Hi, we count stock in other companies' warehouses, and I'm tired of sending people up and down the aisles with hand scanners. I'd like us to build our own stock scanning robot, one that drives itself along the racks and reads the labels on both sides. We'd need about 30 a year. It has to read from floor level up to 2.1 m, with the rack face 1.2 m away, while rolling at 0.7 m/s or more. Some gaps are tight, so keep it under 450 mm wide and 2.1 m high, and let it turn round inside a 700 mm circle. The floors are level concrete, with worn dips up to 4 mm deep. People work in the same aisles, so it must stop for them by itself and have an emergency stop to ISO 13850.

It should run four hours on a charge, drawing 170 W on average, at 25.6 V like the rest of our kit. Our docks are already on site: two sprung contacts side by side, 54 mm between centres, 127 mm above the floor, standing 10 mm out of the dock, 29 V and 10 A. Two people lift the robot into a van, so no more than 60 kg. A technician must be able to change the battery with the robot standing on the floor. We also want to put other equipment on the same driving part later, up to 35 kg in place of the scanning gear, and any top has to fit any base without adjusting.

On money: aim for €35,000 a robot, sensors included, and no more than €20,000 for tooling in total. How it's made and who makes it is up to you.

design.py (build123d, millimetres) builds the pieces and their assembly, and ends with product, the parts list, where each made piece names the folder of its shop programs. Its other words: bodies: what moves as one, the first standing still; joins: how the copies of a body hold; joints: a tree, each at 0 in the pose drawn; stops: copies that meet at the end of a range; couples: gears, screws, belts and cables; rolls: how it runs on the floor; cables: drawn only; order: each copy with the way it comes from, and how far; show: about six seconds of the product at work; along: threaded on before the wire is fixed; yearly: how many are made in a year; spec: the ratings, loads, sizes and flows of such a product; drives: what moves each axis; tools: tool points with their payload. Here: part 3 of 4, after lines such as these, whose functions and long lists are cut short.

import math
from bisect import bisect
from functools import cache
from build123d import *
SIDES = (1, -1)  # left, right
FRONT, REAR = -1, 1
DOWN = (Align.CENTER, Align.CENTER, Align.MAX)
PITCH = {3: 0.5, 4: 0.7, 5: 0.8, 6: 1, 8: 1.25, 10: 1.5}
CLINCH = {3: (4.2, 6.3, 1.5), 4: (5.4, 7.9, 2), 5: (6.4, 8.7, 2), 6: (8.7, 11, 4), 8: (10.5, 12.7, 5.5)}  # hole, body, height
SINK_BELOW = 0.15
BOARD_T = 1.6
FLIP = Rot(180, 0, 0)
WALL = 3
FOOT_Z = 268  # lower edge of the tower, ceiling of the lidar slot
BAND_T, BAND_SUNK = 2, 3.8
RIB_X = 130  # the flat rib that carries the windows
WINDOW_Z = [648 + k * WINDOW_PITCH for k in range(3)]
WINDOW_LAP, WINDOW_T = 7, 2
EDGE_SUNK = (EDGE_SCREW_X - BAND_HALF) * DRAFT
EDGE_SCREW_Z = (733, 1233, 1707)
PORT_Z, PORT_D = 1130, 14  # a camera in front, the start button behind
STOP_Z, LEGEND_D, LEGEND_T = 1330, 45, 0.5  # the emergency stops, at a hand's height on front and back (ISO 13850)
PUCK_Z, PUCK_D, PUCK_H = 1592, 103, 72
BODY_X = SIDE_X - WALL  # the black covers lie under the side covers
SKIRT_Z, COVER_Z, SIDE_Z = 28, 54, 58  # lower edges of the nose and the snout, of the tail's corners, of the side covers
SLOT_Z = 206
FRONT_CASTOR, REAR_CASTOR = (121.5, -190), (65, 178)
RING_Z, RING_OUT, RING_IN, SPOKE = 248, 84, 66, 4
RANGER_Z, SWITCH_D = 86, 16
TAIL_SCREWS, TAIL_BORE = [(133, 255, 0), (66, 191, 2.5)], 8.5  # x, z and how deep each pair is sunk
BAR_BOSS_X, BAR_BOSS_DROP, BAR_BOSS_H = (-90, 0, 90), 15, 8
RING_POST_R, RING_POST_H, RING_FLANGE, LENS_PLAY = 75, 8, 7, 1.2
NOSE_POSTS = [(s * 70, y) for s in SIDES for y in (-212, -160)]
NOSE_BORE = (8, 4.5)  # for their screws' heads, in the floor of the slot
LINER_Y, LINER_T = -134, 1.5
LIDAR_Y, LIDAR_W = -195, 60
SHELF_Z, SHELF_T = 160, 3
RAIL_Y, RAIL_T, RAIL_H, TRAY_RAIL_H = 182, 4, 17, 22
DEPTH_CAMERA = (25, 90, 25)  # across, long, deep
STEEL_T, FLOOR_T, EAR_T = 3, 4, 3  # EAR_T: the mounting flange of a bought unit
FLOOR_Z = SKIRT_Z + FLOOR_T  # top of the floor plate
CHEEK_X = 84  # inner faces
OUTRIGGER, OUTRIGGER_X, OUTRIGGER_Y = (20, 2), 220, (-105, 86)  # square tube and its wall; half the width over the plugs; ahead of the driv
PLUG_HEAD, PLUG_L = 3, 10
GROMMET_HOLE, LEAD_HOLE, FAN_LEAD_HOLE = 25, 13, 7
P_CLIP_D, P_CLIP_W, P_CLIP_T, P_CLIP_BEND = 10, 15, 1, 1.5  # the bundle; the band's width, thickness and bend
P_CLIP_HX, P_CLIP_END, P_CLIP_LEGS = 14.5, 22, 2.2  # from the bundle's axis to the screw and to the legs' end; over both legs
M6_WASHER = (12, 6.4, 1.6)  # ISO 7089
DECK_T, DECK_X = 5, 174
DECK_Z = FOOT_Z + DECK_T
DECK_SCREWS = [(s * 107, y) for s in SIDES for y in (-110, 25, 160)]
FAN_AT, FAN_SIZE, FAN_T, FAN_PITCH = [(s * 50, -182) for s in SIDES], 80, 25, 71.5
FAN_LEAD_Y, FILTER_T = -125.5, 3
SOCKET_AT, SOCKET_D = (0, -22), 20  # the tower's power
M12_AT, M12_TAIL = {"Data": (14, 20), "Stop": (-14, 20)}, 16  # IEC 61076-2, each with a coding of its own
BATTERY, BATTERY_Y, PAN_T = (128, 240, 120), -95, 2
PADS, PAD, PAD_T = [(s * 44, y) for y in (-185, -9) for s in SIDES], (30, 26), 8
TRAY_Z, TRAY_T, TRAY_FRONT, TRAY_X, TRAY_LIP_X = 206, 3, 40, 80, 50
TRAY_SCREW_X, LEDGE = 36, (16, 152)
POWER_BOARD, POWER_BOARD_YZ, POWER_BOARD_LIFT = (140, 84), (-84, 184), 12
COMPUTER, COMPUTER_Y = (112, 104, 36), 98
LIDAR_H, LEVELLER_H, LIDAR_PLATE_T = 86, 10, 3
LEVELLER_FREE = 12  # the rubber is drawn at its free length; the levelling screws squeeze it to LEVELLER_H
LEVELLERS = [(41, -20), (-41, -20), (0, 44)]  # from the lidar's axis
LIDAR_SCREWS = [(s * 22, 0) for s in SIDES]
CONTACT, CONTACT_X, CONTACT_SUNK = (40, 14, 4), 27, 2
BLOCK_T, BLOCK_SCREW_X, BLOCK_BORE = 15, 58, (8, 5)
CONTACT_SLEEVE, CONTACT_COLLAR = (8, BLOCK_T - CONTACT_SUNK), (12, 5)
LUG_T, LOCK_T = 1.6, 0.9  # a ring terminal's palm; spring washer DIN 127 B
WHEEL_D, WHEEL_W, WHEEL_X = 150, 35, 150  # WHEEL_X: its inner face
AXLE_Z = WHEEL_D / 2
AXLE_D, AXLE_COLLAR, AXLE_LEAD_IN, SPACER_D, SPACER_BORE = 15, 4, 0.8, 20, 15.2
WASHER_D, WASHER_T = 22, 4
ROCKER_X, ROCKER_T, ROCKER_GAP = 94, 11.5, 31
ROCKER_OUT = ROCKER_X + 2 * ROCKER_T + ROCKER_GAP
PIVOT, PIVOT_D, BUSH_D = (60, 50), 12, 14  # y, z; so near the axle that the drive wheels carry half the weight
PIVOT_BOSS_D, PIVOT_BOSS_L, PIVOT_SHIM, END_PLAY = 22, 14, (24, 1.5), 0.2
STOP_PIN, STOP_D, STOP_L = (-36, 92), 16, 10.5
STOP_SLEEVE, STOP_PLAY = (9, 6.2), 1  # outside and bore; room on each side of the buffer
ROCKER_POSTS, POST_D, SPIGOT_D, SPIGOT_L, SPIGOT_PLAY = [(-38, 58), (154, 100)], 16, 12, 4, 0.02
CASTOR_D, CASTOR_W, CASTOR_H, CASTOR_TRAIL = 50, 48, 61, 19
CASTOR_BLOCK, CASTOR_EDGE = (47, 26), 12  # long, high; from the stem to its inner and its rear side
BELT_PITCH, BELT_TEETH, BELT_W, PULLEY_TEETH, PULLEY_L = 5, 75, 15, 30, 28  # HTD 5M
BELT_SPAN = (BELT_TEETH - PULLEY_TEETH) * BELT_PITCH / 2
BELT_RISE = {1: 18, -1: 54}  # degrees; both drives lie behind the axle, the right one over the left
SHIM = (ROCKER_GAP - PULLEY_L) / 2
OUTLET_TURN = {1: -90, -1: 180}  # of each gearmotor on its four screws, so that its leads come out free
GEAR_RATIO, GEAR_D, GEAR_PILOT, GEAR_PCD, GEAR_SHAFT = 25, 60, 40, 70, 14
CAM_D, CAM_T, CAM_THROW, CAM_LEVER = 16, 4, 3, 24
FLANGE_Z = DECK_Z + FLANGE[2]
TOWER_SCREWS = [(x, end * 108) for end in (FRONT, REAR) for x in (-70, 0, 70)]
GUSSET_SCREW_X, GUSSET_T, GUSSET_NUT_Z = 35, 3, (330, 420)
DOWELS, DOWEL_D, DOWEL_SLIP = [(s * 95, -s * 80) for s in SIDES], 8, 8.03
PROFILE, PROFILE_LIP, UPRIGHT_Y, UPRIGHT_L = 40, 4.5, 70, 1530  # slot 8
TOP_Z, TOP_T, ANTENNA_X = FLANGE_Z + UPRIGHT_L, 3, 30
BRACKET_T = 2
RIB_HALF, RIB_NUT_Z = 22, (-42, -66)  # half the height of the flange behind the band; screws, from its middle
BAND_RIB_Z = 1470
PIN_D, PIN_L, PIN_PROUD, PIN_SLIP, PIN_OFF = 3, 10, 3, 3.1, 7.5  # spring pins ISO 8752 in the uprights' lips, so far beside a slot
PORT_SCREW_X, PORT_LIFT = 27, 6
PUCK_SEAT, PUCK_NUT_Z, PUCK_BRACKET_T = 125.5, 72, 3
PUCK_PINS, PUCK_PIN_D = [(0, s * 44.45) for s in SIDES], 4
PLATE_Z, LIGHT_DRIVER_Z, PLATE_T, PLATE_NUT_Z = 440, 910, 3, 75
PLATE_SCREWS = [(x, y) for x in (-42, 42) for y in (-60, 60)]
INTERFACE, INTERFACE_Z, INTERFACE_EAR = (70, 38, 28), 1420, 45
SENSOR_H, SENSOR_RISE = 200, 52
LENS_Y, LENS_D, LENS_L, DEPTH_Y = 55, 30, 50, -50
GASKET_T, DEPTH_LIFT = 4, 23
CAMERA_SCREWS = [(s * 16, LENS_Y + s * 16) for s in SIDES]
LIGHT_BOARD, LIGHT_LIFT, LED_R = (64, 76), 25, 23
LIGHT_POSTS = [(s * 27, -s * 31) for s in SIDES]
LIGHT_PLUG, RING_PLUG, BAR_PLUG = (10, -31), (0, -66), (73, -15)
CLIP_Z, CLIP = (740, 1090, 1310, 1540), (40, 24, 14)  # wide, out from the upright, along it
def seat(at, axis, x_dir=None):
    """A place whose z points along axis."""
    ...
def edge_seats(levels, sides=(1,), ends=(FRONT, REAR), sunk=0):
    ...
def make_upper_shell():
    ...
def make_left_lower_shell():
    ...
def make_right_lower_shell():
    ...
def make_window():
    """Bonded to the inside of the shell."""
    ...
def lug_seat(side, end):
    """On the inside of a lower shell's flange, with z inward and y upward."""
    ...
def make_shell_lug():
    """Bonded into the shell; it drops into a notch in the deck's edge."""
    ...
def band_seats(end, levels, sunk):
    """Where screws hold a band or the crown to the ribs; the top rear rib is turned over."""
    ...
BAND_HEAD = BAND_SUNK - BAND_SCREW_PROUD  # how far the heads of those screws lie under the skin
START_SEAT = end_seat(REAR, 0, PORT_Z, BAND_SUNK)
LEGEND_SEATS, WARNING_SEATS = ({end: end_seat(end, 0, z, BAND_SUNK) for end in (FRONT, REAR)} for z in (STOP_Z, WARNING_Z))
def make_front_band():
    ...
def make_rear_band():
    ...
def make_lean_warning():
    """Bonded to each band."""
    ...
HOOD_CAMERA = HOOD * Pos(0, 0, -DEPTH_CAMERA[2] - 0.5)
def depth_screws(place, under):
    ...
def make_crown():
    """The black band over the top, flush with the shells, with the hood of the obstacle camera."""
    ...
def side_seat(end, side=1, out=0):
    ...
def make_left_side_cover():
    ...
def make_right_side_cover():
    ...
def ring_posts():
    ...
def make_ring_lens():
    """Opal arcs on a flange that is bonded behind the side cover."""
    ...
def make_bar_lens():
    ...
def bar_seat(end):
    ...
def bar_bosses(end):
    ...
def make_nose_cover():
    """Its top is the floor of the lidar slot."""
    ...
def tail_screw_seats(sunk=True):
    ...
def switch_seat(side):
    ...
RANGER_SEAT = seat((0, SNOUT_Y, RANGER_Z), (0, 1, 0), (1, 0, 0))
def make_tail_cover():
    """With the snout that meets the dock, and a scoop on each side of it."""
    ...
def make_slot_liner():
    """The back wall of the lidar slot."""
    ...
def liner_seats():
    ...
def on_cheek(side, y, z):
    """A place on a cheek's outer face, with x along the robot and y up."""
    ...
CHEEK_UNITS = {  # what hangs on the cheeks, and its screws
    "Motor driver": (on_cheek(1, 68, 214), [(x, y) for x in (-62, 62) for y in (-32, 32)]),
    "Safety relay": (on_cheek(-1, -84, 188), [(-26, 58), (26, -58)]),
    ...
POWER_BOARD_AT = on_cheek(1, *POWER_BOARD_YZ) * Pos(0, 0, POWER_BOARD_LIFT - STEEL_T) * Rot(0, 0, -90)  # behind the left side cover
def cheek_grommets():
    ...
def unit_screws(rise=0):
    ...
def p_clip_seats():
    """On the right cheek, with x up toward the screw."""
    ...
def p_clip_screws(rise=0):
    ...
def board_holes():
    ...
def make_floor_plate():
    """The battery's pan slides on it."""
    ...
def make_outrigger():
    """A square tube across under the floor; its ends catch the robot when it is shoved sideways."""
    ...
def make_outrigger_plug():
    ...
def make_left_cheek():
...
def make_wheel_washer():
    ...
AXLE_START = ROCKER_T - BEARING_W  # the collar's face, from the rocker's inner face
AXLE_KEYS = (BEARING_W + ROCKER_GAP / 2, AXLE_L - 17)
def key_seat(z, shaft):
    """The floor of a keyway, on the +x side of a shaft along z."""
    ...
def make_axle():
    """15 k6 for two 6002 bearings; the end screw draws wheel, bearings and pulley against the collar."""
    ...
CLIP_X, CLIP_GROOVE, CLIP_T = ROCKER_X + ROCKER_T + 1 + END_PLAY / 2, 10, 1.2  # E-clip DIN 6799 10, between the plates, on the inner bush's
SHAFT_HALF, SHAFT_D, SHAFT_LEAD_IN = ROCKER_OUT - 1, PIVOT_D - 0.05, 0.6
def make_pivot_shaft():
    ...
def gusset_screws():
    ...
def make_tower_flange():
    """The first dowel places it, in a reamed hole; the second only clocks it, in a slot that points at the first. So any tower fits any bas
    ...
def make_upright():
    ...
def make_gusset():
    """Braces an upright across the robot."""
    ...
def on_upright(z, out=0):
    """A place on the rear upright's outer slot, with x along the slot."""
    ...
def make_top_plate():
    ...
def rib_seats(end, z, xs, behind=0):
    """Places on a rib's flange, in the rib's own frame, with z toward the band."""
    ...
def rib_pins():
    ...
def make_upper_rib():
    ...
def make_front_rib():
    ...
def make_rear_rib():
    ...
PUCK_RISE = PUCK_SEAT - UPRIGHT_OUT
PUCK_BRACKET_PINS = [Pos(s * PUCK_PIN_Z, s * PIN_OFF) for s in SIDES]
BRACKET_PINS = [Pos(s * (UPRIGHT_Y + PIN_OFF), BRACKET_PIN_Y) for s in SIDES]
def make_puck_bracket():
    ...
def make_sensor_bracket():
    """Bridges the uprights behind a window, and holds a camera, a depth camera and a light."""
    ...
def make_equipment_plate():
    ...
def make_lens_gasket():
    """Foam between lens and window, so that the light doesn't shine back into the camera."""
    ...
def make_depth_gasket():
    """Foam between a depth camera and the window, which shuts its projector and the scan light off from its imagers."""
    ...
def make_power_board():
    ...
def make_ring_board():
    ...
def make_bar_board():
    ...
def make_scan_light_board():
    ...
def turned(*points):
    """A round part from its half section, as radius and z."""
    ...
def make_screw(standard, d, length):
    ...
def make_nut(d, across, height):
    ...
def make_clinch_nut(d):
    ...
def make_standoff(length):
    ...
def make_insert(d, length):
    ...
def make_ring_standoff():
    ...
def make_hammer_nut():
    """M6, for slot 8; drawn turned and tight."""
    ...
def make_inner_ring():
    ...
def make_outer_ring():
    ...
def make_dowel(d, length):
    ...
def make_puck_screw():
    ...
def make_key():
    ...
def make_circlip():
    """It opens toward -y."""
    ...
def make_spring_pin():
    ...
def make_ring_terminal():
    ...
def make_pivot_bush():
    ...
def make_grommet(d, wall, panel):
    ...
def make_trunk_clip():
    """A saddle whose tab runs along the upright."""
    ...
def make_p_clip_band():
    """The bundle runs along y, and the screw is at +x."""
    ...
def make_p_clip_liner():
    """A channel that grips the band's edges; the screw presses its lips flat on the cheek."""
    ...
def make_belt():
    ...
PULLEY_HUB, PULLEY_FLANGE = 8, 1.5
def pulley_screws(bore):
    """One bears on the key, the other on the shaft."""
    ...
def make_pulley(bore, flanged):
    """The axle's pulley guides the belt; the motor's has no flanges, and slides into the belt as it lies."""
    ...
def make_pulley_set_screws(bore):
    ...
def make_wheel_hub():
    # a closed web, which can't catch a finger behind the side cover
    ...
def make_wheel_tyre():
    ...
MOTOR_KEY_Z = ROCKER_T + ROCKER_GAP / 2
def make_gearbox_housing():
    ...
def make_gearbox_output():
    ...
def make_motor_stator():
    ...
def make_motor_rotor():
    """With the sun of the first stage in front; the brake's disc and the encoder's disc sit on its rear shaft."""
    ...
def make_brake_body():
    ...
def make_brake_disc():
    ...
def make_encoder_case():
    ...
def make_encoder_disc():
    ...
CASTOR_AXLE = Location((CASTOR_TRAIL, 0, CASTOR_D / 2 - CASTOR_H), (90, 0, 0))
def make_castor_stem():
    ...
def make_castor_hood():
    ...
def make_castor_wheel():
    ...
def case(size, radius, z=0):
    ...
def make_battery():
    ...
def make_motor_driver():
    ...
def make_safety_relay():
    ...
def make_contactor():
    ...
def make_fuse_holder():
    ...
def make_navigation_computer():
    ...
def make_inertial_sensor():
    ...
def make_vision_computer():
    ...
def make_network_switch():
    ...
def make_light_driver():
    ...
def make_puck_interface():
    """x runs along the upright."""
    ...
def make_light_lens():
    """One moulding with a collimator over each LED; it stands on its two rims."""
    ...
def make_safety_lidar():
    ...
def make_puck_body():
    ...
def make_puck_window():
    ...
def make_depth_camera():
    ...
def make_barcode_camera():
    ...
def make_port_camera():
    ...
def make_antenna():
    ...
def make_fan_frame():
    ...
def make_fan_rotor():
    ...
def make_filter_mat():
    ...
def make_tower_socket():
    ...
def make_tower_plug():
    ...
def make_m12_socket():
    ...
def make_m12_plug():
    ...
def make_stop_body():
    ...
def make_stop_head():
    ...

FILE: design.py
def make_stop_contacts():
    with BuildPart() as contacts:
        case((20, 20, 6), 2, -15.5)
        with Locations((0, 0, -15.5)):
            with GridLocations(8.8, 0, 2, 1):
                Box(8.5, 17.8, 12.5, align=DOWN)
            with GridLocations(8.8, 13.3, 2, 2):
                Box(2.8, 0.5, 18.5, align=DOWN)
    return contacts.part


BARREL_L = 28


def barrel(*face):
    """The body of a 16 mm panel unit, which goes in from the front; face: its section from the bezel inward."""
    return turned((0, -BARREL_L), (7, -BARREL_L), (7, -14), (SWITCH_D / 2, -14), (SWITCH_D / 2, 0), (10, 0), (10, 1.2), (9.2, 2), (6.1, 2), *face)


def make_start_body():
    return barrel((6.1, -2.6), (0, -2.6))


def make_start_button():
    return turned((0, -0.6), (6, -0.6), (6, 2.3), (0, 2.3))


def make_ranger():
    return barrel((6.1, 1), (0, 1))


def make_selector_body():
    return barrel((6.1, -6), (0, -6))


def make_selector_knob():
    with BuildPart() as knob:
        add(turned((0, -5.9), (6, -5.9), (6, 2.1), (9, 2.1), (9, 7), (8, 8), (0, 8)))
        with BuildSketch(Plane.XY.offset(8)):
            SlotOverall(15, 6, rotation=90)
        extrude(amount=12)
    return knob.part


# Where the copies stand. Of a pair, the first is the left one, or the front one

ENDS = (FRONT, REAR)


def sideways(side, x, y, z, out=1):
    """A place with z across the robot, outward or inward, and y up."""
    return seat((side * x, y, z), (out * side, 0, 0), (0, out * side, 0))


def on_rocker(points, faces=(-1, 1)):
    """Places on the inboard (-1) and outboard (1) faces of both rockers."""
    return [sideways(s, ROCKER_OUT if face > 0 else ROCKER_X, y, z, face) for s in SIDES for y, z in points for face in faces]


def within(places, *inner):
    return [place * p for place in places for p in inner]


def at_holes(points, z):
    return [Pos(x, y, z) for x, y in points]


def in_slots(places, t):
    """The hammer nuts under screws that hold a sheet of that thickness; x of each place runs along the slot."""
    return within(places, Pos(0, 0, -t - PROFILE_LIP))


DRIVES = [seat((s * ROCKER_X, 0, AXLE_Z), (s, 0, 0), (0, 1, math.tan(math.radians(BELT_RISE[s])))) for s in SIDES]  # z along the axle, x toward the motor
MOTORS = within(DRIVES, Pos(BELT_SPAN, 0))
GEARMOTORS = [motor * Rot(0, 0, OUTLET_TURN[s]) for motor, s in zip(MOTORS, SIDES)]
GEAR_WASHERS = within(MOTORS, *[Rot(0, 0, 90 * k) * Pos(GEAR_PCD / 2, 0, ROCKER_T) for k in range(4)])
OUTPUTS = within(MOTORS, Rot(0, 0, 180 / PULLEY_TEETH))
AXLES = within(DRIVES, Pos(0, 0, AXLE_START))
PULLEY_SEAT = Pos(0, 0, ROCKER_T + SHIM)
BOSSES = [on_cheek(s, *PIVOT) * Rot(0, 0, -90 * s) for s in SIDES]  # their set screws face the rear
WHEELS = within(DRIVES, Pos(0, 0, WHEEL_X - ROCKER_X))
BEARINGS = within(DRIVES, Pos(0, 0, AXLE_START), Pos(0, 0, ROCKER_OUT - ROCKER_X - AXLE_START) * FLIP)
CASTORS = [Pos(s * x, y, CASTOR_H) * Rot(0, 0, 90) for x, y in (FRONT_CASTOR, REAR_CASTOR) for s in SIDES]
TRAY_TOP = TRAY_Z + TRAY_T
LIDAR_PLATE_AT = Pos(0, LIDAR_Y, SHELF_Z + SHELF_T + LEVELLER_H)
CONTACTS = [DOCK * Pos(s * CONTACT_X, 0, BLOCK_T - CONTACT_SUNK) for s in SIDES]
CONTACT_LUGS = [DOCK * Pos(s * CONTACT_X, 0, -CONTACT_COLLAR[1]) * FLIP * Rot(0, 0, -90) for s in SIDES]
SOCKET = Pos(*SOCKET_AT, DECK_Z)
M12_SOCKETS = {name: Pos(*at, DECK_Z) for name, at in M12_AT.items()}
STOP_SEATS = within(LEGEND_SEATS.values(), Pos(0, 0, LEGEND_T))
RINGS = [sideways(s, BODY_X, 0, RING_Z) for s in SIDES]
RING_BOARDS = [ring * Pos(0, 0, -RING_FLANGE - RING_POST_H - BOARD_T) * Rot(0, 0, -90 * s) for ring, s in zip(RINGS, SIDES)]  # their plugs lie to the front, away from the tyres
BAR_BOARDS = [bar_seat(end) * Pos(0, 0, -WALL - BAR_BOSS_H - BOARD_T) for end in ENDS]
BAR_BOSSES = [p for end in ENDS for p in bar_bosses(end)]
HALF_TURNS = {FRONT: Rot(0, 0, 180), REAR: Rot(0, 0, 0)}
UPRIGHTS = [Pos(0, end * UPRIGHT_Y, FLANGE_Z) * HALF_TURNS[end] for end in ENDS]
UPPER_RIBS = [Pos(0, 0, z) * HALF_TURNS[end] * Rot(0, turn, 0) for end, z, turn in (
    (FRONT, EDGE_SCREW_Z[1], 0), (REAR, EDGE_SCREW_Z[1], 0), (FRONT, EDGE_SCREW_Z[2], 0), (REAR, EDGE_SCREW_Z[2], 180), (FRONT, BAND_RIB_Z, 0), (REAR, BAND_RIB_Z, 0), (FRONT, PORT_Z, 0))]
LOWER_RIBS = [Pos(0, 0, EDGE_SCREW_Z[0]) * HALF_TURNS[end] for end in ENDS]
PORT_POSTS = within(UPPER_RIBS[-1:], *[p * FLIP for p in rib_seats(REAR, EDGE_SCREW_Z[1], [s * PORT_SCREW_X for s in SIDES])])
PORT_CAMERA_AT = UPPER_RIBS[-1] * rib_seats(REAR, EDGE_SCREW_Z[1], [0], PORT_LIFT)[0]
BRACKETS = [sideways(s, PROFILE / 2, 0, z) * Rot(0, 0, 180 * (z == WINDOW_Z[-1])) for z in WINDOW_Z for s in SIDES]
BRACKET_TOP = SENSOR_RISE + BRACKET_T
BARCODE_CAMERAS = within(BRACKETS, Pos(0, LENS_Y, SENSOR_RISE))
DEPTH_CAMERAS = within(BRACKETS, Pos(0, DEPTH_Y, BRACKET_TOP + DEPTH_LIFT))
LIGHT_BOARDS = within(BARCODE_CAMERAS, Pos(0, 0, LIGHT_LIFT))
PLATES = [sideways(s, PROFILE / 2, 0, z) for s, z in ((1, PLATE_Z), (-1, PLATE_Z), (1, LIGHT_DRIVER_Z))]
INTERFACE_AT = seat((-PROFILE / 2, UPRIGHT_Y, INTERFACE_Z), (-1, 0, 0), (0, 0, 1))
PINS = within(LOWER_RIBS + UPPER_RIBS, *rib_pins()) + within(BRACKETS, *BRACKET_PINS) + within([on_upright(PUCK_Z)], *PUCK_BRACKET_PINS)
PUCK_AT = on_upright(PUCK_Z, PUCK_RISE)
CLIPS = [seat((0, end * (UPRIGHT_Y - PROFILE / 2), z), (0, -end, 0), (0, 0, 1)) for end in ENDS for z in CLIP_Z]
ALONG_Y = Rot(0, 0, 90)

SCREWS = {  # standard, thread, length, places; all that go into metal, and the castors' stems, take thread-locking compound, except the levelling screws and those that touch plastic
    "Shaft set screw": ("ISO4026", 5, 6, within(BOSSES, BOSS_SCREW * Pos(0, 0, (SHAFT_D - PIVOT_BOSS_D) / 2 + 6))),
    "Gearbox screw": ("ISO7380", 5, 18, within(GEAR_WASHERS, Pos(0, 0, 1))),
    "Cam screw": ("ISO7380", 5, 16, within(DRIVES, Pos(*CAM_PIN, ROCKER_T))),
    "Rocker screw": ("ISO7380", 6, 25, on_rocker(ROCKER_POSTS)),
    "Castor block screw": ("ISO7380", 6, 25, [sideways(s, ROCKER_X + ROCKER_T, *at) for s in SIDES for at in castor_screws()]),
    "Stop screw": ("ISO7380", 6, 20, within(on_rocker([STOP_PIN], [-1]), Pos(0, 0, STOP_L))),
    "Wheel screw": ("ISO7380", 6, 20, within(WHEELS, Pos(0, 0, WHEEL_W + WASHER_T))),
    "Unit screw": ("ISO7380", 4, 8, unit_screws(EAR_T)),
    "P-clip screw": ("ISO7380", 6, 12, p_clip_screws(P_CLIP_LEGS + M6_WASHER[2])),
    "Pan screw": ("ISO7380", 4, 10, within(pan_seats(), Pos(0, 0, PAN_T))),
    "Tray screw": ("ISO7380", 4, 8, tray_seats()),
    "Power board screw": ("ISO7380", 3, 6, within([POWER_BOARD_AT], *at_holes(board_holes(), BOARD_T))),
    "Computer screw": ("ISO7380", 3, 8, [Pos(x, COMPUTER_Y + y, TRAY_Z) * FLIP for x, y in computer_holes()]),
    "Inertial sensor screw": ("ISO7380", 3, 8, within([IMU_AT], *at_holes(imu_holes(), 3))),
    "Lidar screw": ("ISO7380", 3, 8, [LIDAR_PLATE_AT * Pos(x, y) * FLIP for x, y in LIDAR_SCREWS]),
    "Levelling screw": ("ISO7380", 4, 20, within([LIDAR_PLATE_AT], *at_holes(LEVELLERS, LIDAR_PLATE_T))),
    "Liner screw": ("ISO7380", 4, 8, liner_seats()),
    "Contact screw": ("ISO10642", 4, 30, within(CONTACTS, Pos(0, 0, CONTACT[2] - SINK_BELOW))),
    "Block screw": ("ISO4762", 4, 16, [DOCK * Pos(s * BLOCK_SCREW_X, 0, BLOCK_T - BLOCK_BORE[1]) for s in SIDES]),
    "Deck screw": ("ISO10642", 6, 12, at_holes(DECK_SCREWS, DECK_Z - SINK_BELOW)),
    "Fan screw": ("ISO7380", 4, 30, at_holes(fan_screws(), DECK_Z + FAN_T)),
    "Foot screw": ("ISO4762", 8, 30, [Pos(0, end * UPRIGHT_Y, DECK_Z) * FLIP for end in ENDS]),
    "Top screw": ("ISO4762", 8, 25, [Pos(0, end * UPRIGHT_Y, TOP_Z + TOP_T) for end in ENDS]),
    "Tower screw": ("ISO4762", 8, 25, at_holes(TOWER_SCREWS, FLANGE_Z + GUSSET_T)),
    "Gusset foot screw": ("ISO7380", 6, 10, at_holes(gusset_screws(), FLANGE_Z + GUSSET_T)),
    "Gusset screw": ("ISO7380", 6, 12, within(HALF_TURNS.values(), *[on_upright(z, GUSSET_T) for z in GUSSET_NUT_Z])),
    "Plate screw": ("ISO7380", 6, 12, within(PLATES, *[Pos(x * UPRIGHT_Y, y * PLATE_NUT_Z, PLATE_T) * ALONG_Y for x in SIDES for y in SIDES])),
    "Rib screw": ("ISO7380", 6, 12, within(UPPER_RIBS + LOWER_RIBS, *[on_upright(z, BRACKET_T) for z in RIB_NUT_Z])),
    "Bracket screw": ("ISO7380", 6, 12, within(BRACKETS, *[Pos(s * UPRIGHT_Y, 0, BRACKET_T) * ALONG_Y for s in SIDES])),
    "Puck bracket screw": ("ISO7380", 6, 12, [on_upright(PUCK_Z + s * PUCK_NUT_Z, PUCK_BRACKET_T) for s in SIDES]),
    "Interface screw": ("ISO7380", 6, 12, [INTERFACE_AT * Pos(s * INTERFACE_EAR, 0, EAR_T) for s in SIDES]),
    "Clip screw": ("ISO7380", 6, 12, within(CLIPS, Pos(0, 0, 2))),
    "Equipment screw": ("ISO7380", 4, 8, within(PLATES, *at_holes(PLATE_SCREWS, PLATE_T + EAR_T))),
    "Camera screw": ("ISO7380", 3, 6, within(BRACKETS, *at_holes(CAMERA_SCREWS, BRACKET_TOP))),
    "Depth camera screw": ("ISO7380", 3, 28, [p for camera in DEPTH_CAMERAS for p in depth_screws(camera, BRACKET_T + DEPTH_LIFT)]),  # the camera takes 3 mm of thread
    "Hood camera screw": ("ISO7380", 3, 6, depth_screws(HOOD_CAMERA, WALL)),
    "Light screw": ("ISO7380", 3, 6, within(LIGHT_BOARDS, *at_holes(LIGHT_POSTS, BOARD_T))),
    "Port camera screw": ("ISO7380", 3, 8, within(PORT_POSTS, Pos(0, 0, PORT_LIFT + 3))),
    "Bar board screw": ("ISO7380", 3, 6, within(BAR_BOSSES, Pos(0, 0, BOARD_T))),
    "Ring board screw": ("ISO7380", 3, 6, within(RING_BOARDS, *[p * FLIP for p in ring_posts()])),
    "Nose screw": ("ISO4762", 4, 45, at_holes(NOSE_POSTS, SLOT_Z - NOSE_BORE[1])),
    "Tail screw": ("ISO7380", 4, 25, tail_screw_seats()),

    "Band screw": ("ISO10642", 3, 6, [p for end in ENDS for p in band_seats(end, EDGE_SCREW_Z, BAND_HEAD)]),
    "Edge screw": ("ISO10642", 3, 10, edge_seats(EDGE_SCREW_Z, SIDES, sunk=EDGE_SUNK + SINK_BELOW)),
    "Side cover screw": ("ISO7380", 4, 8, [side_seat(end, s, WALL) for end in ENDS for s in SIDES]),
}
IN_SLOTS = {"Clip screw": 2, "Gusset screw": GUSSET_T, "Plate screw": PLATE_T, "Rib screw": BRACKET_T, "Bracket screw": BRACKET_T, "Puck bracket screw": PUCK_BRACKET_T,
            "Interface screw": EAR_T}  # and what they clamp


def behind(name, grip):
    """The nuts of those screws, on the far face of what they clamp."""
    return within(SCREWS[name][3], Pos(0, 0, -grip) * FLIP)


AT = {name: screw[3] for name, screw in SCREWS.items()} | {
    "Pivot boss": BOSSES,
    "Outrigger": [sideways(1, 0, y, SKIRT_Z - OUTRIGGER[0] / 2) for y in OUTRIGGER_Y],
    "Outrigger plug": [sideways(s, OUTRIGGER_X - PLUG_HEAD, y, SKIRT_Z - OUTRIGGER[0] / 2) for y in OUTRIGGER_Y for s in SIDES],
    **{name: [seat((0, RAIL_Y, z), (0, 1, 0), (1, 0, 0))] for name, (_, z, _) in zip(("Rear rail", "Tray rail"), TAIL_SCREWS)},
    "Tray ledge": [Pos(s * (CHEEK_X - LEDGE[0] / 2), RAIL_Y - LEDGE[1] / 2, TRAY_Z) for s in SIDES],
    "Battery pan": [Pos(0, BATTERY_Y, FLOOR_Z)],
    "Pan nut": behind("Pan screw", PAN_T + STEEL_T),
    "Cheek nut": [p * FLIP for p in at_holes(DECK_SCREWS, FOOT_Z - STEEL_T)],
    "Unit nut": behind("Unit screw", EAR_T + STEEL_T),
    **dict.fromkeys(("P-clip band", "P-clip liner"), p_clip_seats()),
    "P-clip washer": p_clip_screws(P_CLIP_LEGS),
    "P-clip nut": within(p_clip_screws(-STEEL_T), FLIP),
    "Shelf nut": behind("Liner screw", LINER_T + SHELF_T) + behind("Nose screw", SLOT_Z - NOSE_BORE[1] - SHELF_Z),
    "Bridge nut": behind("Block screw", BLOCK_T - BLOCK_BORE[1] + STEEL_T),
    "Plate nut": behind("Equipment screw", EAR_T + PLATE_T),
    "Levelling nut": behind("Levelling screw", LIDAR_PLATE_T + LEVELLER_H + SHELF_T),
    "Grommet": [*cheek_grommets(), LIDAR_GROMMET],
    "Fan grommet": [Pos(x, FAN_LEAD_Y, DECK_Z) for x, _ in FAN_AT],
    "Lead grommet": within(BRACKETS, Pos(LIGHT_PLUG[0], LENS_Y + LIGHT_PLUG[1], BRACKET_TOP), Pos(0, DEPTH_Y, BRACKET_TOP)),
    "Pivot shaft": [sideways(1, 0, *PIVOT)],
    "Pivot shim": [sideways(s, ROCKER_X, *PIVOT, -1) for s in SIDES],
    "Circlip": [sideways(s, CLIP_X, *PIVOT) * Rot(0, 0, 180) for s in SIDES],
    "Left inner rocker": [sideways(1, ROCKER_X, 0, AXLE_Z)],
    "Right inner rocker": [sideways(-1, ROCKER_X, 0, AXLE_Z)],
    "Left outer rocker": [sideways(1, ROCKER_OUT, 0, AXLE_Z, -1)],
    "Right outer rocker": [sideways(-1, ROCKER_OUT, 0, AXLE_Z, -1)],
    "Castor block": [Pos(*REAR_CASTOR, CASTOR_H), Pos(-REAR_CASTOR[0], REAR_CASTOR[1], CASTOR_H + CASTOR_BLOCK[1]) * Rot(0, 180, 0)],
    "Rocker post": [sideways(s, ROCKER_X + ROCKER_T, *at) for s in SIDES for at in ROCKER_POSTS],
    "Tension cam": within(DRIVES, Pos(*CAM_PIN, -CAM_T)),
    "Gearbox washer": GEAR_WASHERS,
    "Pivot bush": within(on_rocker([PIVOT]), Pos(0, 0, -ROCKER_T) * FLIP),
    **dict.fromkeys(("Stop sleeve", "Stop buffer"), on_rocker([STOP_PIN], [-1])),
    "Bearing outer ring": BEARINGS,
    "Bearing inner ring": BEARINGS,
    "Axle": AXLES,
    "Pulley shim": within(DRIVES, Pos(0, 0, ROCKER_T), PULLEY_SEAT * Pos(0, 0, PULLEY_L)),
    "Wheel spacer": within(WHEELS, Pos(0, 0, -WHEEL_SPACER_L)),
    "Axle key": within(AXLES, *[key_seat(z, AXLE_D) for z in AXLE_KEYS]),
    "Motor key": within(OUTPUTS, key_seat(MOTOR_KEY_Z, GEAR_SHAFT)),
    **dict.fromkeys(("Axle pulley", "Axle pulley set screws"), within(DRIVES, PULLEY_SEAT)),
    **dict.fromkeys(("Motor pulley", "Motor pulley set screws"), within(OUTPUTS, PULLEY_SEAT)),
    "Belt": within(DRIVES, PULLEY_SEAT * Pos(0, 0, (PULLEY_HUB + PULLEY_L) / 2)),
    **dict.fromkeys(("Wheel hub", "Tyre"), WHEELS),
    "Wheel washer": within(WHEELS, Pos(0, 0, WHEEL_W)),
    "Gearbox output": OUTPUTS,
    **dict.fromkeys(("Gearbox housing", "Motor stator", "Motor rotor", "Brake body", "Brake disc", "Encoder case", "Encoder disc"), GEARMOTORS),
    **dict.fromkeys(("Castor stem", "Castor hood"), CASTORS),
    "Castor wheel": within(CASTORS, CASTOR_AXLE, CASTOR_AXLE * FLIP),
    "Castor nut": within(CASTORS[:2], Pos(0, 0, STEEL_T)),
    **{name: [unit[0]] for name, unit in CHEEK_UNITS.items()},
    "Battery": [Pos(0, BATTERY_Y, FLOOR_Z + PAN_T)],
    "Battery pad": at_holes(PADS, SHELF_Z),
    "Inertial sensor nut": behind("Inertial sensor screw", EAR_T + STEEL_T),
    "Power board standoff": within([POWER_BOARD_AT], *at_holes(board_holes(), -POWER_BOARD_LIFT)),
    "Power board": [POWER_BOARD_AT],
    "Navigation computer": [Pos(0, COMPUTER_Y, TRAY_TOP)],
    "Inertial sensor": [IMU_AT],
    "Leveller": leveller_seats(SHELF_Z + SHELF_T - (LEVELLER_FREE - LEVELLER_H) / 2),
    "Lidar plate": [LIDAR_PLATE_AT],
    "Safety lidar": [LIDAR_PLATE_AT * Pos(0, 0, LIDAR_PLATE_T)],
    "Contact block": [DOCK],
    "Charging contact": CONTACTS,
    "Contact sleeve": [DOCK * Pos(s * CONTACT_X, 0) for s in SIDES],
    "Ring terminal": CONTACT_LUGS,
    "Lock washer": within(CONTACT_LUGS, Pos(0, 0, LUG_T)),
    "Contact nut": within(CONTACT_LUGS, Pos(0, 0, LUG_T + LOCK_T)),
    "Deck": [Pos(0, 0, FOOT_Z)],
    "Deck nut": [p * FLIP for p in at_holes(TOWER_SCREWS, FOOT_Z)],
    "Dowel": at_holes(DOWELS, FOOT_Z),
    **dict.fromkeys(("Tower socket", "Tower plug"), [SOCKET]),
    "Socket nut": [SOCKET * Pos(0, 0, -DECK_T) * FLIP],
    **{f"{name} {half}": [place] for name, place in M12_SOCKETS.items() for half in ("socket", "plug")},
    "Signal socket nut": within(M12_SOCKETS.values(), Pos(0, 0, -DECK_T) * FLIP),
    **dict.fromkeys(("Fan frame", "Fan rotor"), within(at_holes(FAN_AT, DECK_Z + FAN_T), FLIP)),  # they blow upward, into the tower
    "Filter mat": within(at_holes(FAN_AT, FOOT_Z), FLIP),
    "Tower flange": [Pos(0, 0, DECK_Z)],
    "Upright": UPRIGHTS,
    "Spring pin": within(PINS, Pos(0, 0, PIN_PROUD)),
    "Gusset": within(HALF_TURNS.values(), Pos(0, 0, FLANGE_Z)),
    "Hammer nut": [p for name, t in IN_SLOTS.items() for p in in_slots(SCREWS[name][3], t)],
    "Trunk clip": CLIPS,
    "Top plate": [Pos(0, 0, TOP_Z)],
    "Antenna": [Pos(s * ANTENNA_X, 0, TOP_Z + TOP_T) for s in SIDES],
    "Antenna nut": [Pos(s * ANTENNA_X, 0, TOP_Z) * FLIP for s in SIDES],
    "Upper rib": UPPER_RIBS,
    "Front rib": LOWER_RIBS[:1],
    "Rear rib": LOWER_RIBS[1:],
    "Rib nut": [p * FLIP for z in EDGE_SCREW_Z for end in ENDS for sunk in [BAND_SUNK + BAND_T + BRACKET_T] for p in edge_seats([z], SIDES, [end], sunk) + band_seats(end, [z], sunk)],
    "Port standoff": PORT_POSTS,
    "Port camera": [PORT_CAMERA_AT],
    "Equipment plate": PLATES,
    **{name: [plate * Pos(0, 0, PLATE_T)] for name, plate in zip(("Vision computer", "Network switch", "Light driver"), PLATES)},
    "Puck interface": [INTERFACE_AT],
    "Sensor bracket": BRACKETS,
    "Barcode camera": BARCODE_CAMERAS,
    "Lens gasket": within(BARCODE_CAMERAS, Pos(0, 0, LENS_L)),
    "Depth camera": [*DEPTH_CAMERAS, HOOD_CAMERA],
    "Depth camera spacer": [p for camera in DEPTH_CAMERAS for p in depth_screws(camera, 0)],
    "Depth gasket": within(DEPTH_CAMERAS, Pos(0, 0, DEPTH_CAMERA[2])),
    "Light standoff": within(BARCODE_CAMERAS, *at_holes(LIGHT_POSTS, 0)),
    "Scan light board": LIGHT_BOARDS,
    "Light lens": within(LIGHT_BOARDS, Pos(0, 0, BOARD_T)),
    "Puck bracket": [on_upright(PUCK_Z)],
    "Puck pin": within([PUCK_AT], *at_holes(PUCK_PINS, -PUCK_BRACKET_T)),
    "Puck screw": [PUCK_AT * Pos(0, 0, -PUCK_BRACKET_T) * FLIP],
    **dict.fromkeys(("Puck body", "Puck window"), [PUCK_AT]),
    "Shell lug": [lug_seat(s, end) for s in SIDES for end in ENDS],
    "Upper shell": [Pos(), HALF_TURNS[FRONT]],
    "Window": [sideways(s, RIB_X - WALL - 0.1 - WINDOW_T, 0, z) for s in SIDES for z in WINDOW_Z],
    "Bar lens": [bar_seat(end) for end in ENDS],
    "Bar board": BAR_BOARDS,
    "Bar insert": BAR_BOSSES,
    "Side insert": [side_seat(end, s) for end in ENDS for s in SIDES],
    "Ring lens": RINGS,
    "Ring standoff": within(RINGS, *[p * Pos(0, 0, -RING_FLANGE) * FLIP for p in ring_posts()]),
    "Ring board": RING_BOARDS,
    **dict.fromkeys(("Isolator knob", "Isolator contacts"), [switch_seat(1)]),
    **dict.fromkeys(("Release knob", "Release contacts"), [switch_seat(-1)]),
    "Ranger": [RANGER_SEAT],
    "Lean warning": [*WARNING_SEATS.values()],
    "Stop legend": [*LEGEND_SEATS.values()],
    **dict.fromkeys(("Stop body", "Stop head", "Stop contacts"), STOP_SEATS),
    **dict.fromkeys(("Start body", "Start button"), [START_SEAT]),
    "Switch nut": within([switch_seat(1), switch_seat(-1), RANGER_SEAT], Pos(0, 0, -WALL) * FLIP) + within([*LEGEND_SEATS.values(), START_SEAT], Pos(0, 0, -BAND_T) * FLIP),
}


def screw(name):
    return make_screw(*SCREWS[name][:3])


if __name__ == "__main__":
    assembly = Compound(children=[
        make_floor_plate(),  # Floor plate-1
        *[at * make_outrigger() for at in AT["Outrigger"]],  # Outrigger
        *[at * make_outrigger_plug() for at in AT["Outrigger plug"]],  # Outrigger plug
        make_left_cheek(),  # Left cheek-1
        make_right_cheek(),  # Right cheek-1
        make_left_castor_bracket(),  # Left castor bracket-1
        make_right_castor_bracket(),  # Right castor bracket-1
        make_battery_strap(),  # Battery strap-1
        *[at * make_pivot_boss() for at in AT["Pivot boss"]],  # Pivot boss
        make_front_shelf(),  # Front shelf-1
        make_rear_bridge(),  # Rear bridge-1
        *[at * make_rear_rail() for at in AT["Rear rail"]],  # Rear rail
        *[at * make_tray_rail() for at in AT["Tray rail"]],  # Tray rail
        *[at * make_tray_ledge() for at in AT["Tray ledge"]],  # Tray ledge
        *[at * make_battery_pan() for at in AT["Battery pan"]],  # Battery pan
        *[at * make_clinch_nut(6) for at in AT["Cheek nut"]],  # Cheek nut
        *[at * make_clinch_nut(4) for at in AT["Unit nut"]],  # Unit nut
        *[at * make_clinch_nut(6) for at in AT["P-clip nut"]],  # P-clip nut
        *[at * make_clinch_nut(4) for at in AT["Shelf nut"]],  # Shelf nut
        *[at * make_clinch_nut(4) for at in AT["Bridge nut"]],  # Bridge nut
        *[at * make_clinch_nut(4) for at in AT["Pan nut"]],  # Pan nut
        *[at * make_grommet(GROMMET_HOLE, 3, STEEL_T) for at in AT["Grommet"]],  # Grommet
        *[at * make_grommet(FAN_LEAD_HOLE, 1.5, DECK_T) for at in AT["Fan grommet"]],  # Fan grommet
        *[at * make_grommet(LEAD_HOLE, 2, BRACKET_T) for at in AT["Lead grommet"]],  # Lead grommet
        *[at * make_p_clip_band() for at in AT["P-clip band"]],  # P-clip band
        *[at * make_p_clip_liner() for at in AT["P-clip liner"]],  # P-clip liner
        *[at * sleeve(*M6_WASHER) for at in AT["P-clip washer"]],  # P-clip washer
        *[at * make_pivot_shaft() for at in AT["Pivot shaft"]],  # Pivot shaft
        *[at * sleeve(PIVOT_SHIM[0], PIVOT_D, PIVOT_SHIM[1]) for at in AT["Pivot shim"]],  # Pivot shim
        *[at * make_circlip() for at in AT["Circlip"]],  # Circlip
        *[at * make_left_inner_rocker() for at in AT["Left inner rocker"]],  # Left inner rocker
        *[at * make_right_inner_rocker() for at in AT["Right inner rocker"]],  # Right inner rocker
        *[at * make_left_outer_rocker() for at in AT["Left outer rocker"]],  # Left outer rocker
        *[at * make_right_outer_rocker() for at in AT["Right outer rocker"]],  # Right outer rocker
        *[at * make_castor_block() for at in AT["Castor block"]],  # Castor block
        *[at * make_rocker_post() for at in AT["Rocker post"]],  # Rocker post
        *[at * make_tension_cam() for at in AT["Tension cam"]],  # Tension cam
        *[at * sleeve(10, 5.3, 1) for at in AT["Gearbox washer"]],  # Gearbox washer
        *[at * make_pivot_bush() for at in AT["Pivot bush"]],  # Pivot bush
        *[at * make_stop_sleeve() for at in AT["Stop sleeve"]],  # Stop sleeve
        *[at * sleeve(STOP_D, STOP_SLEEVE[0], STOP_L - 0.5) for at in AT["Stop buffer"]],  # Stop buffer
        *[at * make_outer_ring() for at in AT["Bearing outer ring"]],  # Bearing outer ring
        *[at * make_inner_ring() for at in AT["Bearing inner ring"]],  # Bearing inner ring
        *[at * make_axle() for at in AT["Axle"]],  # Axle
        *[at * make_pulley_shim() for at in AT["Pulley shim"]],  # Pulley shim
        *[at * make_wheel_spacer() for at in AT["Wheel spacer"]],  # Wheel spacer
        *[at * make_key() for at in AT["Axle key"]],  # Axle key
        *[at * make_key() for at in AT["Motor key"]],  # Motor key
        *[at * make_pulley(AXLE_D, True) for at in AT["Axle pulley"]],  # Axle pulley
        *[at * make_pulley_set_screws(AXLE_D) for at in AT["Axle pulley set screws"]],  # Axle pulley set screws
        *[at * make_pulley(GEAR_SHAFT, False) for at in AT["Motor pulley"]],  # Motor pulley
        *[at * make_pulley_set_screws(GEAR_SHAFT) for at in AT["Motor pulley set screws"]],  # Motor pulley set screws
        *[at * make_belt() for at in AT["Belt"]],  # Belt
        *[at * make_wheel_hub() for at in AT["Wheel hub"]],  # Wheel hub
        *[at * make_wheel_tyre() for at in AT["Tyre"]],  # Tyre
        *[at * make_wheel_washer() for at in AT["Wheel washer"]],  # Wheel washer
        *[at * make_gearbox_housing() for at in AT["Gearbox housing"]],  # Gearbox housing
        *[at * make_gearbox_output() for at in AT["Gearbox output"]],  # Gearbox output
        *[at * make_motor_stator() for at in AT["Motor stator"]],  # Motor stator
        *[at * make_motor_rotor() for at in AT["Motor rotor"]],  # Motor rotor
        *[at * make_brake_body() for at in AT["Brake body"]],  # Brake body
        *[at * make_brake_disc() for at in AT["Brake disc"]],  # Brake disc
        *[at * make_encoder_case() for at in AT["Encoder case"]],  # Encoder case
        *[at * make_encoder_disc() for at in AT["Encoder disc"]],  # Encoder disc
        *[at * make_castor_stem() for at in AT["Castor stem"]],  # Castor stem
        *[at * make_castor_hood() for at in AT["Castor hood"]],  # Castor hood
        *[at * make_castor_wheel() for at in AT["Castor wheel"]],  # Castor wheel
        *[at * make_nut(10, 16, 8.4) for at in AT["Castor nut"]],  # Castor nut
        *[at * make_motor_driver() for at in AT["Motor driver"]],  # Motor driver
        *[at * make_safety_relay() for at in AT["Safety relay"]],  # Safety relay
        *[at * make_contactor() for at in AT["Contactor"]],  # Contactor
        *[at * make_fuse_holder() for at in AT["Fuse holder"]],  # Fuse holder
        *[at * make_fuse_holder() for at in AT["Board fuse"]],  # Board fuse
        *[at * make_fuse_holder() for at in AT["Charge guard"]],  # Charge guard
        *[at * make_battery() for at in AT["Battery"]],  # Battery
        *[at * make_battery_pad() for at in AT["Battery pad"]],  # Battery pad
        make_electronics_tray(),  # Electronics tray-1
        *[at * make_clinch_nut(3) for at in AT["Inertial sensor nut"]],  # Inertial sensor nut
        *[at * make_standoff(POWER_BOARD_LIFT) for at in AT["Power board standoff"]],  # Power board standoff
        *[at * make_power_board() for at in AT["Power board"]],  # Power board
        *[at * make_navigation_computer() for at in AT["Navigation computer"]],  # Navigation computer
        *[at * make_inertial_sensor() for at in AT["Inertial sensor"]],  # Inertial sensor
        *[at * sleeve(10, 4.2, LEVELLER_FREE) for at in AT["Leveller"]],  # Leveller
        *[at * make_nut(4, 7, 3.2) for at in AT["Levelling nut"]],  # Levelling nut
        *[at * make_lidar_plate() for at in AT["Lidar plate"]],  # Lidar plate
        *[at * make_safety_lidar() for at in AT["Safety lidar"]],  # Safety lidar
        make_slot_liner(),  # Slot liner-1
        *[at * make_contact_block() for at in AT["Contact block"]],  # Contact block
        *[at * make_charging_contact() for at in AT["Charging contact"]],  # Charging contact
        *[at * make_contact_sleeve() for at in AT["Contact sleeve"]],  # Contact sleeve
        *[at * make_ring_terminal() for at in AT["Ring terminal"]],  # Ring terminal
        *[at * sleeve(7.6, 4.1, LOCK_T) for at in AT["Lock washer"]],  # Lock washer
        *[at * make_nut(4, 7, 3.2) for at in AT["Contact nut"]],  # Contact nut
        *[at * make_deck() for at in AT["Deck"]],  # Deck
        *[at * make_clinch_nut(8) for at in AT["Deck nut"]],  # Deck nut
        *[at * make_dowel(DOWEL_D, 12) for at in AT["Dowel"]],  # Dowel
        *[at * make_tower_socket() for at in AT["Tower socket"]],  # Tower socket
        *[at * make_nut(SOCKET_D, 24, 3) for at in AT["Socket nut"]],  # Socket nut
        *[at * make_tower_plug() for at in AT["Tower plug"]],  # Tower plug
        *[at * make_m12_socket() for at in AT["Data socket"]],  # Data socket
        *[at * make_m12_socket() for at in AT["Stop socket"]],  # Stop socket
        *[at * make_nut(M12_TAIL, 19, 3) for at in AT["Signal socket nut"]],  # Signal socket nut
        *[at * make_m12_plug() for at in AT["Data plug"]],  # Data plug
        *[at * make_m12_plug() for at in AT["Stop plug"]],  # Stop plug
        *[at * make_fan_frame() for at in AT["Fan frame"]],  # Fan frame
        *[at * make_fan_rotor() for at in AT["Fan rotor"]],  # Fan rotor
        *[at * make_filter_mat() for at in AT["Filter mat"]],  # Filter mat
        *[at * make_tower_flange() for at in AT["Tower flange"]],  # Tower flange
        *[at * make_upright() for at in AT["Upright"]],  # Upright
        *[at * make_spring_pin() for at in AT["Spring pin"]],  # Spring pin
        *[at * make_gusset() for at in AT["Gusset"]],  # Gusset
        *[at * make_hammer_nut() for at in AT["Hammer nut"]],  # Hammer nut
        *[at * make_trunk_clip() for at in AT["Trunk clip"]],  # Trunk clip
        *[at * make_top_plate() for at in AT["Top plate"]],  # Top plate
        *[at * make_antenna() for at in AT["Antenna"]],  # Antenna
        *[at * make_nut(6, 10, 3) for at in AT["Antenna nut"]],  # Antenna nut
        *[at * make_upper_rib() for at in AT["Upper rib"]],  # Upper rib
        *[at * make_front_rib() for at in AT["Front rib"]],  # Front rib
        *[at * make_rear_rib() for at in AT["Rear rib"]],  # Rear rib
        *[at * make_clinch_nut(3) for at in AT["Rib nut"]],  # Rib nut
        *[at * make_standoff(PORT_LIFT) for at in AT["Port standoff"]],  # Port standoff
        *[at * make_port_camera() for at in AT["Port camera"]],  # Port camera
        *[at * make_equipment_plate() for at in AT["Equipment plate"]],  # Equipment plate
        *[at * make_clinch_nut(4) for at in AT["Plate nut"]],  # Plate nut
        *[at * make_vision_computer() for at in AT["Vision computer"]],  # Vision computer
        *[at * make_network_switch() for at in AT["Network switch"]],  # Network switch
        *[at * make_light_driver() for at in AT["Light driver"]],  # Light driver
        *[at * make_puck_interface() for at in AT["Puck interface"]],  # Puck interface
        *[at * make_sensor_bracket() for at in AT["Sensor bracket"]],  # Sensor bracket
        *[at * make_barcode_camera() for at in AT["Barcode camera"]],  # Barcode camera
        *[at * make_lens_gasket() for at in AT["Lens gasket"]],  # Lens gasket
        *[at * make_depth_camera() for at in AT["Depth camera"]],  # Depth camera
        *[at * sleeve(6, 3.2, DEPTH_LIFT) for at in AT["Depth camera spacer"]],  # Depth camera spacer
        *[at * make_depth_gasket() for at in AT["Depth gasket"]],  # Depth gasket
        *[at * make_standoff(LIGHT_LIFT) for at in AT["Light standoff"]],  # Light standoff
        *[at * make_scan_light_board() for at in AT["Scan light board"]],  # Scan light board
        *[at * make_light_lens() for at in AT["Light lens"]],  # Light lens
        *[at * make_puck_bracket() for at in AT["Puck bracket"]],  # Puck bracket
        *[at * make_dowel(PUCK_PIN_D, 8) for at in AT["Puck pin"]],  # Puck pin
        *[at * make_puck_screw() for at in AT["Puck screw"]],  # Puck screw
        *[at * make_puck_body() for at in AT["Puck body"]],  # Puck body
        *[at * make_puck_window() for at in AT["Puck window"]],  # Puck window
        make_front_band(),  # Front band-1
        make_rear_band(),  # Rear band-1
        make_crown(),  # Crown-1
        make_left_lower_shell(),  # Left lower shell-1
        make_right_lower_shell(),  # Right lower shell-1
        *[at * make_shell_lug() for at in AT["Shell lug"]],  # Shell lug
        *[at * make_upper_shell() for at in AT["Upper shell"]],  # Upper shell
        *[at * make_window() for at in AT["Window"]],  # Window
        make_nose_cover(),  # Nose cover-1
        make_tail_cover(),  # Tail cover-1
        *[at * make_bar_lens() for at in AT["Bar lens"]],  # Bar lens
        *[at * make_bar_board() for at in AT["Bar board"]],  # Bar board
        *[at * make_insert(3, 4) for at in AT["Bar insert"]],  # Bar insert
        *[at * make_insert(4, 6) for at in AT["Side insert"]],  # Side insert
        make_left_side_cover(),  # Left side cover-1
        make_right_side_cover(),  # Right side cover-1
        *[at * make_ring_lens() for at in AT["Ring lens"]],  # Ring lens
        *[at * make_ring_standoff() for at in AT["Ring standoff"]],  # Ring standoff
        *[at * make_ring_board() for at in AT["Ring board"]],  # Ring board
        *[at * make_selector_knob() for at in AT["Isolator knob"]],  # Isolator knob
        *[at * make_selector_body() for at in AT["Isolator contacts"]],  # Isolator contacts
        *[at * make_selector_knob() for at in AT["Release knob"]],  # Release knob
        *[at * make_selector_body() for at in AT["Release contacts"]],  # Release contacts
        *[at * make_ranger() for at in AT["Ranger"]],  # Ranger
        *[at * make_lean_warning() for at in AT["Lean warning"]],  # Lean warning
        *[at * sleeve(LEGEND_D, SWITCH_D + 0.2, LEGEND_T) for at in AT["Stop legend"]],  # Stop legend
        *[at * make_stop_body() for at in AT["Stop body"]],  # Stop body
        *[at * make_stop_head() for at in AT["Stop head"]],  # Stop head
        *[at * make_stop_contacts() for at in AT["Stop contacts"]],  # Stop contacts
        *[at * make_start_body() for at in AT["Start body"]],  # Start body
        *[at * make_start_button() for at in AT["Start button"]],  # Start button
        *[at * make_nut(SWITCH_D, 19, 2.5) for at in AT["Switch nut"]],  # Switch nut
        *[at * screw("Shaft set screw") for at in AT["Shaft set screw"]],  # Shaft set screw
        *[at * screw("Gearbox screw") for at in AT["Gearbox screw"]],  # Gearbox screw
        *[at * screw("Cam screw") for at in AT["Cam screw"]],  # Cam screw
        *[at * screw("Rocker screw") for at in AT["Rocker screw"]],  # Rocker screw
        *[at * screw("Castor block screw") for at in AT["Castor block screw"]],  # Castor block screw
        *[at * screw("Stop screw") for at in AT["Stop screw"]],  # Stop screw
        *[at * screw("Wheel screw") for at in AT["Wheel screw"]],  # Wheel screw
        *[at * screw("Unit screw") for at in AT["Unit screw"]],  # Unit screw
        *[at * screw("P-clip screw") for at in AT["P-clip screw"]],  # P-clip screw
        *[at * screw("Pan screw") for at in AT["Pan screw"]],  # Pan screw
        *[at * screw("Tray screw") for at in AT["Tray screw"]],  # Tray screw
        *[at * screw("Power board screw") for at in AT["Power board screw"]],  # Power board screw
        *[at * screw("Computer screw") for at in AT["Computer screw"]],  # Computer screw
        *[at * screw("Inertial sensor screw") for at in AT["Inertial sensor screw"]],  # Inertial sensor screw
        *[at * screw("Lidar screw") for at in AT["Lidar screw"]],  # Lidar screw
        *[at * screw("Levelling screw") for at in AT["Levelling screw"]],  # Levelling screw
        *[at * screw("Liner screw") for at in AT["Liner screw"]],  # Liner screw
        *[at * screw("Contact screw") for at in AT["Contact screw"]],  # Contact screw
        *[at * screw("Block screw") for at in AT["Block screw"]],  # Block screw
        *[at * screw("Deck screw") for at in AT["Deck screw"]],  # Deck screw
        *[at * screw("Fan screw") for at in AT["Fan screw"]],  # Fan screw
        *[at * screw("Foot screw") for at in AT["Foot screw"]],  # Foot screw
        *[at * screw("Top screw") for at in AT["Top screw"]],  # Top screw
        *[at * screw("Tower screw") for at in AT["Tower screw"]],  # Tower screw
        *[at * screw("Gusset foot screw") for at in AT["Gusset foot screw"]],  # Gusset foot screw
        *[at * screw("Gusset screw") for at in AT["Gusset screw"]],  # Gusset screw
        *[at * screw("Plate screw") for at in AT["Plate screw"]],  # Plate screw
        *[at * screw("Rib screw") for at in AT["Rib screw"]],  # Rib screw
        *[at * screw("Bracket screw") for at in AT["Bracket screw"]],  # Bracket screw
        *[at * screw("Puck bracket screw") for at in AT["Puck bracket screw"]],  # Puck bracket screw
        *[at * screw("Interface screw") for at in AT["Interface screw"]],  # Interface screw
        *[at * screw("Clip screw") for at in AT["Clip screw"]],  # Clip screw

        *[at * screw("Equipment screw") for at in AT["Equipment screw"]],  # Equipment screw
        *[at * screw("Camera screw") for at in AT["Camera screw"]],  # Camera screw
        *[at * screw("Depth camera screw") for at in AT["Depth camera screw"]],  # Depth camera screw
        *[at * screw("Hood camera screw") for at in AT["Hood camera screw"]],  # Hood camera screw
        *[at * screw("Light screw") for at in AT["Light screw"]],  # Light screw
        *[at * screw("Port camera screw") for at in AT["Port camera screw"]],  # Port camera screw
        *[at * screw("Bar board screw") for at in AT["Bar board screw"]],  # Bar board screw
        *[at * screw("Ring board screw") for at in AT["Ring board screw"]],  # Ring board screw
        *[at * screw("Nose screw") for at in AT["Nose screw"]],  # Nose screw
        *[at * screw("Tail screw") for at in AT["Tail screw"]],  # Tail screw
        *[at * screw("Band screw") for at in AT["Band screw"]],  # Band screw
        *[at * screw("Edge screw") for at in AT["Edge screw"]],  # Edge screw
        *[at * screw("Side cover screw") for at in AT["Side cover screw"]],  # Side cover screw
    ])


# Names of copies, steps of assembly and cables


def every(*names):
    return [f"{name}-{k + 1}" for name in names for k in range(len(AT.get(name, [0])))]


def share(k, parts, *names):
    """Of each piece, the k-th of so many equal shares of its copies."""
    return [copy for name in names for copies in [every(name)] for copy in copies[k * len(copies) // parts:(k + 1) * len(copies) // parts]]


def place_of(copy):
    name, number = copy.rsplit("-", 1)
    return AT[name][int(number) - 1]


def xyz(vector):
    return [round(v, 4) for v in vector]


def way(place):
    return xyz(Plane(place).z_dir)


def put(copies, direction, travel):
    return {"put": copies, "from": list(direction), "travel": travel}


def fit(copies, travel=35):
    """Each copy comes in down its own z."""
    ways = {}
    for copy in copies:
        ways.setdefault(tuple(way(place_of(copy))), []).append(copy)
    return [put(same, direction, travel) for direction, same in ways.items()]


def group(name, first, *steps):
    return {"group": name, "steps": [{"put": first}, *steps]}


def thread(place, d, depth, pitch=None, male=False):
    return {"male": male, "d": d, "pitch": pitch or PITCH[d], "from": xyz(place.position), "to": xyz((place * Pos(0, 0, -depth)).position)}


def made(name, material, finish):
    return {name: {"folder": name.lower().replace(" ", "_"), "material": material, "finish": finish}}


def unit(bought, material, finish, grams, *threads):
    return {"bought": bought, "material": material, "finish": finish, "grams": grams} | ({"threads": list(threads)} if threads else {})


def pairs(first, second, kind):
    """Each of the first copies is joined to its own one of the second, which take equal shares of them."""
    return [[copy, second[k * len(second) // len(first)], kind] for k, copy in enumerate(first)]


def hinge(name, on, moves, place, **more):
    return {"name": name, "type": "hinge", "on": on, "moves": moves, "at": xyz(place.position), "axis": way(place), **more}


BLUE, BLACK, OPAL = "#1e4083 paint", "#1c1d20 paint", "#9ff5ee plastic"
STEEL, SHEET, PLATE, ALLOY = "mild steel S235", "aluminium 5052-H32", "aluminium 6061-T6", "aluminium"
GEARMOTOR = "brushless servo gearmotor 24 V 100 W with planetary gearbox 25:1, spring brake 24 V 6 W and safety encoder"
CASTOR = "twin-wheel nylon castor 50 on a stem M10 x 15, 40 kg"
WHEEL = "drive wheel 150 x 35, polyurethane on aluminium, closed web, bore 15 with keyway, 150 kg"
FAN = "axial fan 80 x 80 x 25, 12 V, 64 m3/h"
PUCK = "16-line lidar 103 x 72, 9 to 32 V 8 W"
STOP = "emergency stop button 16 mm, 30 mm head, twist release, 2 NC"
START = "black panel push button 16 mm, momentary, 24 V 2 A"
SELECTOR = "panel selector switch 16 mm, 2 positions, maintained, 2 contacts, 24 V 2 A"
CONNECTOR = "circular panel connector 20 mm, keyed, with a screw ring, 10 A"
M12 = {"Data": "M12 X, 8 pins, for Ethernet", "Stop": "M12 A, 8 pins, 30 V, 2 A"}
P_CLIP = f"P-clip {P_CLIP_D} mm, band {P_CLIP_W} wide, rubber-lined steel, M6"
HANDS = ("left", "right")
CASTOR_NAMES = [f"{hand} {end} castor" for end in ("front", "rear") for hand in HANDS]


def pulley_pieces(name, bore, kind, grams):
    bought = f"timing pulley HTD 5M, 30 teeth, 15 mm belt, {kind}, bore {bore}, keyway"
    return {name: unit(bought, PLATE, ALLOY, grams, *[thread(p * Pos(0, 0, 1), 5, 7) for p in pulley_screws(bore)]),
            f"{name} set screws": unit(bought, "steel 45H", "black steel", 1.5, *[thread(p, 5, 6, male=True) for p in pulley_screws(bore)])}


PIECES = {name: {"bought": f"{standard} M{d}x{length}"} for name, (standard, d, length, _) in SCREWS.items()}
for name in ("Edge screw", "Tail screw", "Side cover screw", "Liner screw", "Block screw", "Nose screw", "Pan screw"):
    PIECES[name]["finish"] = "blackened steel"
for material, finish, names in (
        (STEEL, BLACK, ["Floor plate", "Outrigger", "Left cheek", "Right cheek", "Pivot boss", "Front shelf", "Rear bridge", "Rear rail", "Battery pan",
                        "Left castor bracket", "Right castor bracket", "Battery strap", "Tray rail", "Tray ledge"]),
        (STEEL, "blackened steel", ["Wheel washer", "Stop sleeve", "Tension cam"]),
        ("steel C45", "blackened steel", ["Pivot shaft", "Axle"]),
        ("stainless steel 304", "stainless steel", ["Pulley shim", "Wheel spacer"]),
        (PLATE, "black anodised aluminium", ["Left inner rocker", "Right inner rocker", "Left outer rocker", "Right outer rocker", "Castor block", "Rocker post"]),
        (PLATE, ALLOY, ["Tower flange"]),
        ("aluminium 6063-T6", ALLOY, ["Upright"]),
        (SHEET, ALLOY, ["Electronics tray", "Lidar plate", "Gusset", "Top plate", "Equipment plate"]),
        (SHEET, BLACK, ["Deck", "Slot liner", "Front band", "Rear band", "Upper rib", "Front rib", "Rear rib", "Sensor bracket", "Puck bracket"]),
        ("ABS", BLUE, ["Upper shell", "Left lower shell", "Right lower shell", "Left side cover", "Right side cover"]),
        ("ABS", "black plastic", ["Shell lug"]),
        ("PETG", BLACK, ["Crown", "Nose cover", "Tail cover"]),
        ("acrylic", "#14171c plastic", ["Window"]),  # clear; it looks dark over the black inside
        ("acrylic", OPAL, ["Ring lens", "Bar lens"]),
        ("acetal (POM)", "black plastic", ["Contact block"]),
        ("copper", "nickel", ["Charging contact", "Contact sleeve"]),
        ("foam", "black foam", ["Battery pad", "Lens gasket", "Depth gasket"]),
        ("FR4", "green plastic", ["Power board", "Ring board", "Bar board", "Scan light board"])):
    for name in names:
        PIECES |= made(name, material, finish)
PIECES |= {name: {"bought": bought} for bought, names in {
    "CLINCH M3": ["Rib nut", "Inertial sensor nut"], "CLINCH M4": ["Pan nut", "Unit nut", "Shelf nut", "Bridge nut", "Plate nut"], "CLINCH M6": ["Cheek nut", "P-clip nut"], "INSERT M3x4": ["Bar insert"], "INSERT M4x6": ["Side insert"],
    f"STANDOFF M3x{POWER_BOARD_LIFT}": ["Power board standoff"], f"STANDOFF M3x{PORT_LIFT}": ["Port standoff"], f"STANDOFF M3x{LIGHT_LIFT}": ["Light standoff"],
    "ISO7089 M5": ["Gearbox washer"], "ISO7089 M6": ["P-clip washer"], "DIN6799 10": ["Circlip"],
    "ISO4032 M4": ["Contact nut", "Levelling nut"], "ISO4032 M10": ["Castor nut"], "ISO4035 M6": ["Antenna nut"], "ISO2338 8x12": ["Dowel"], "ISO2338 4x8": ["Puck pin"], "BEARING 6002": ["Bearing outer ring", "Bearing inner ring"]}.items() for name in names}
PIECES |= {
    "Deck nut": unit("self-clinching nut M8, steel", "mild steel", "zinc steel", 3.6, thread(Pos(0, 0, CLINCH[8][2]), 8, CLINCH[8][2] + 0.9)),
    "Hammer nut": unit("hammer nut for profile 40, slot 8, M6, steel, with a retaining spring", "mild steel", "zinc steel", 4.6, thread(Pos(0, 0, 2.2), 6, 7.2)),
    "Switch nut": unit("thin panel nut M16x1, hexagon 19, 2.5 thick, brass", "brass", "nickel", 2.6, thread(FLIP, SWITCH_D, 2.5, 1)),
    "Socket nut": unit("thin panel nut M20x1.5, hexagon 24, 3 thick, brass", "brass", "nickel", 4.7, thread(FLIP, SOCKET_D, 3, 1.5)),
    "Signal socket nut": unit("thin panel nut M16x1.5, hexagon 19, 3 thick, brass", "brass", "nickel", 3, thread(FLIP, M12_TAIL, 3, 1.5)),
    "Spring pin": unit("slotted spring pin ISO 8752 3 x 10, heavy duty", "spring steel", "black steel", 0.33) | {"flexible": True},
    "Depth camera spacer": unit("aluminium round spacer M3 x 23, plain, outside 6", ALLOY, ALLOY, 1.3),
    "Ring terminal": unit("bare ring terminal 2.5 mm2, M4", "copper", "tin", 1.2),
    "Lock washer": unit("spring lock washer M4, DIN 127 B, 4.1 x 7.6 x 0.9", "spring steel", "zinc steel", 0.2),
    "Ring standoff": unit("brass standoff M3 x 8 with a 6 mm stud", "brass", "brass", 1.8, thread(Pos(), 3, 6, male=True), thread(Pos(0, 0, RING_POST_H), 3, 6)),
    "Outrigger plug": unit("end plug for square tube 20 x 20 x 2, black", "PA6", "black plastic", 3),
    "Pivot shim": unit("plastic thrust washer 12 x 24 x 1.5", "PA6", "grey plastic", 0.7),
    "Pivot bush": unit("flanged plain bush 12 x 14 x 12, flange 20, plastic", "PA6", "grey plastic", 1),
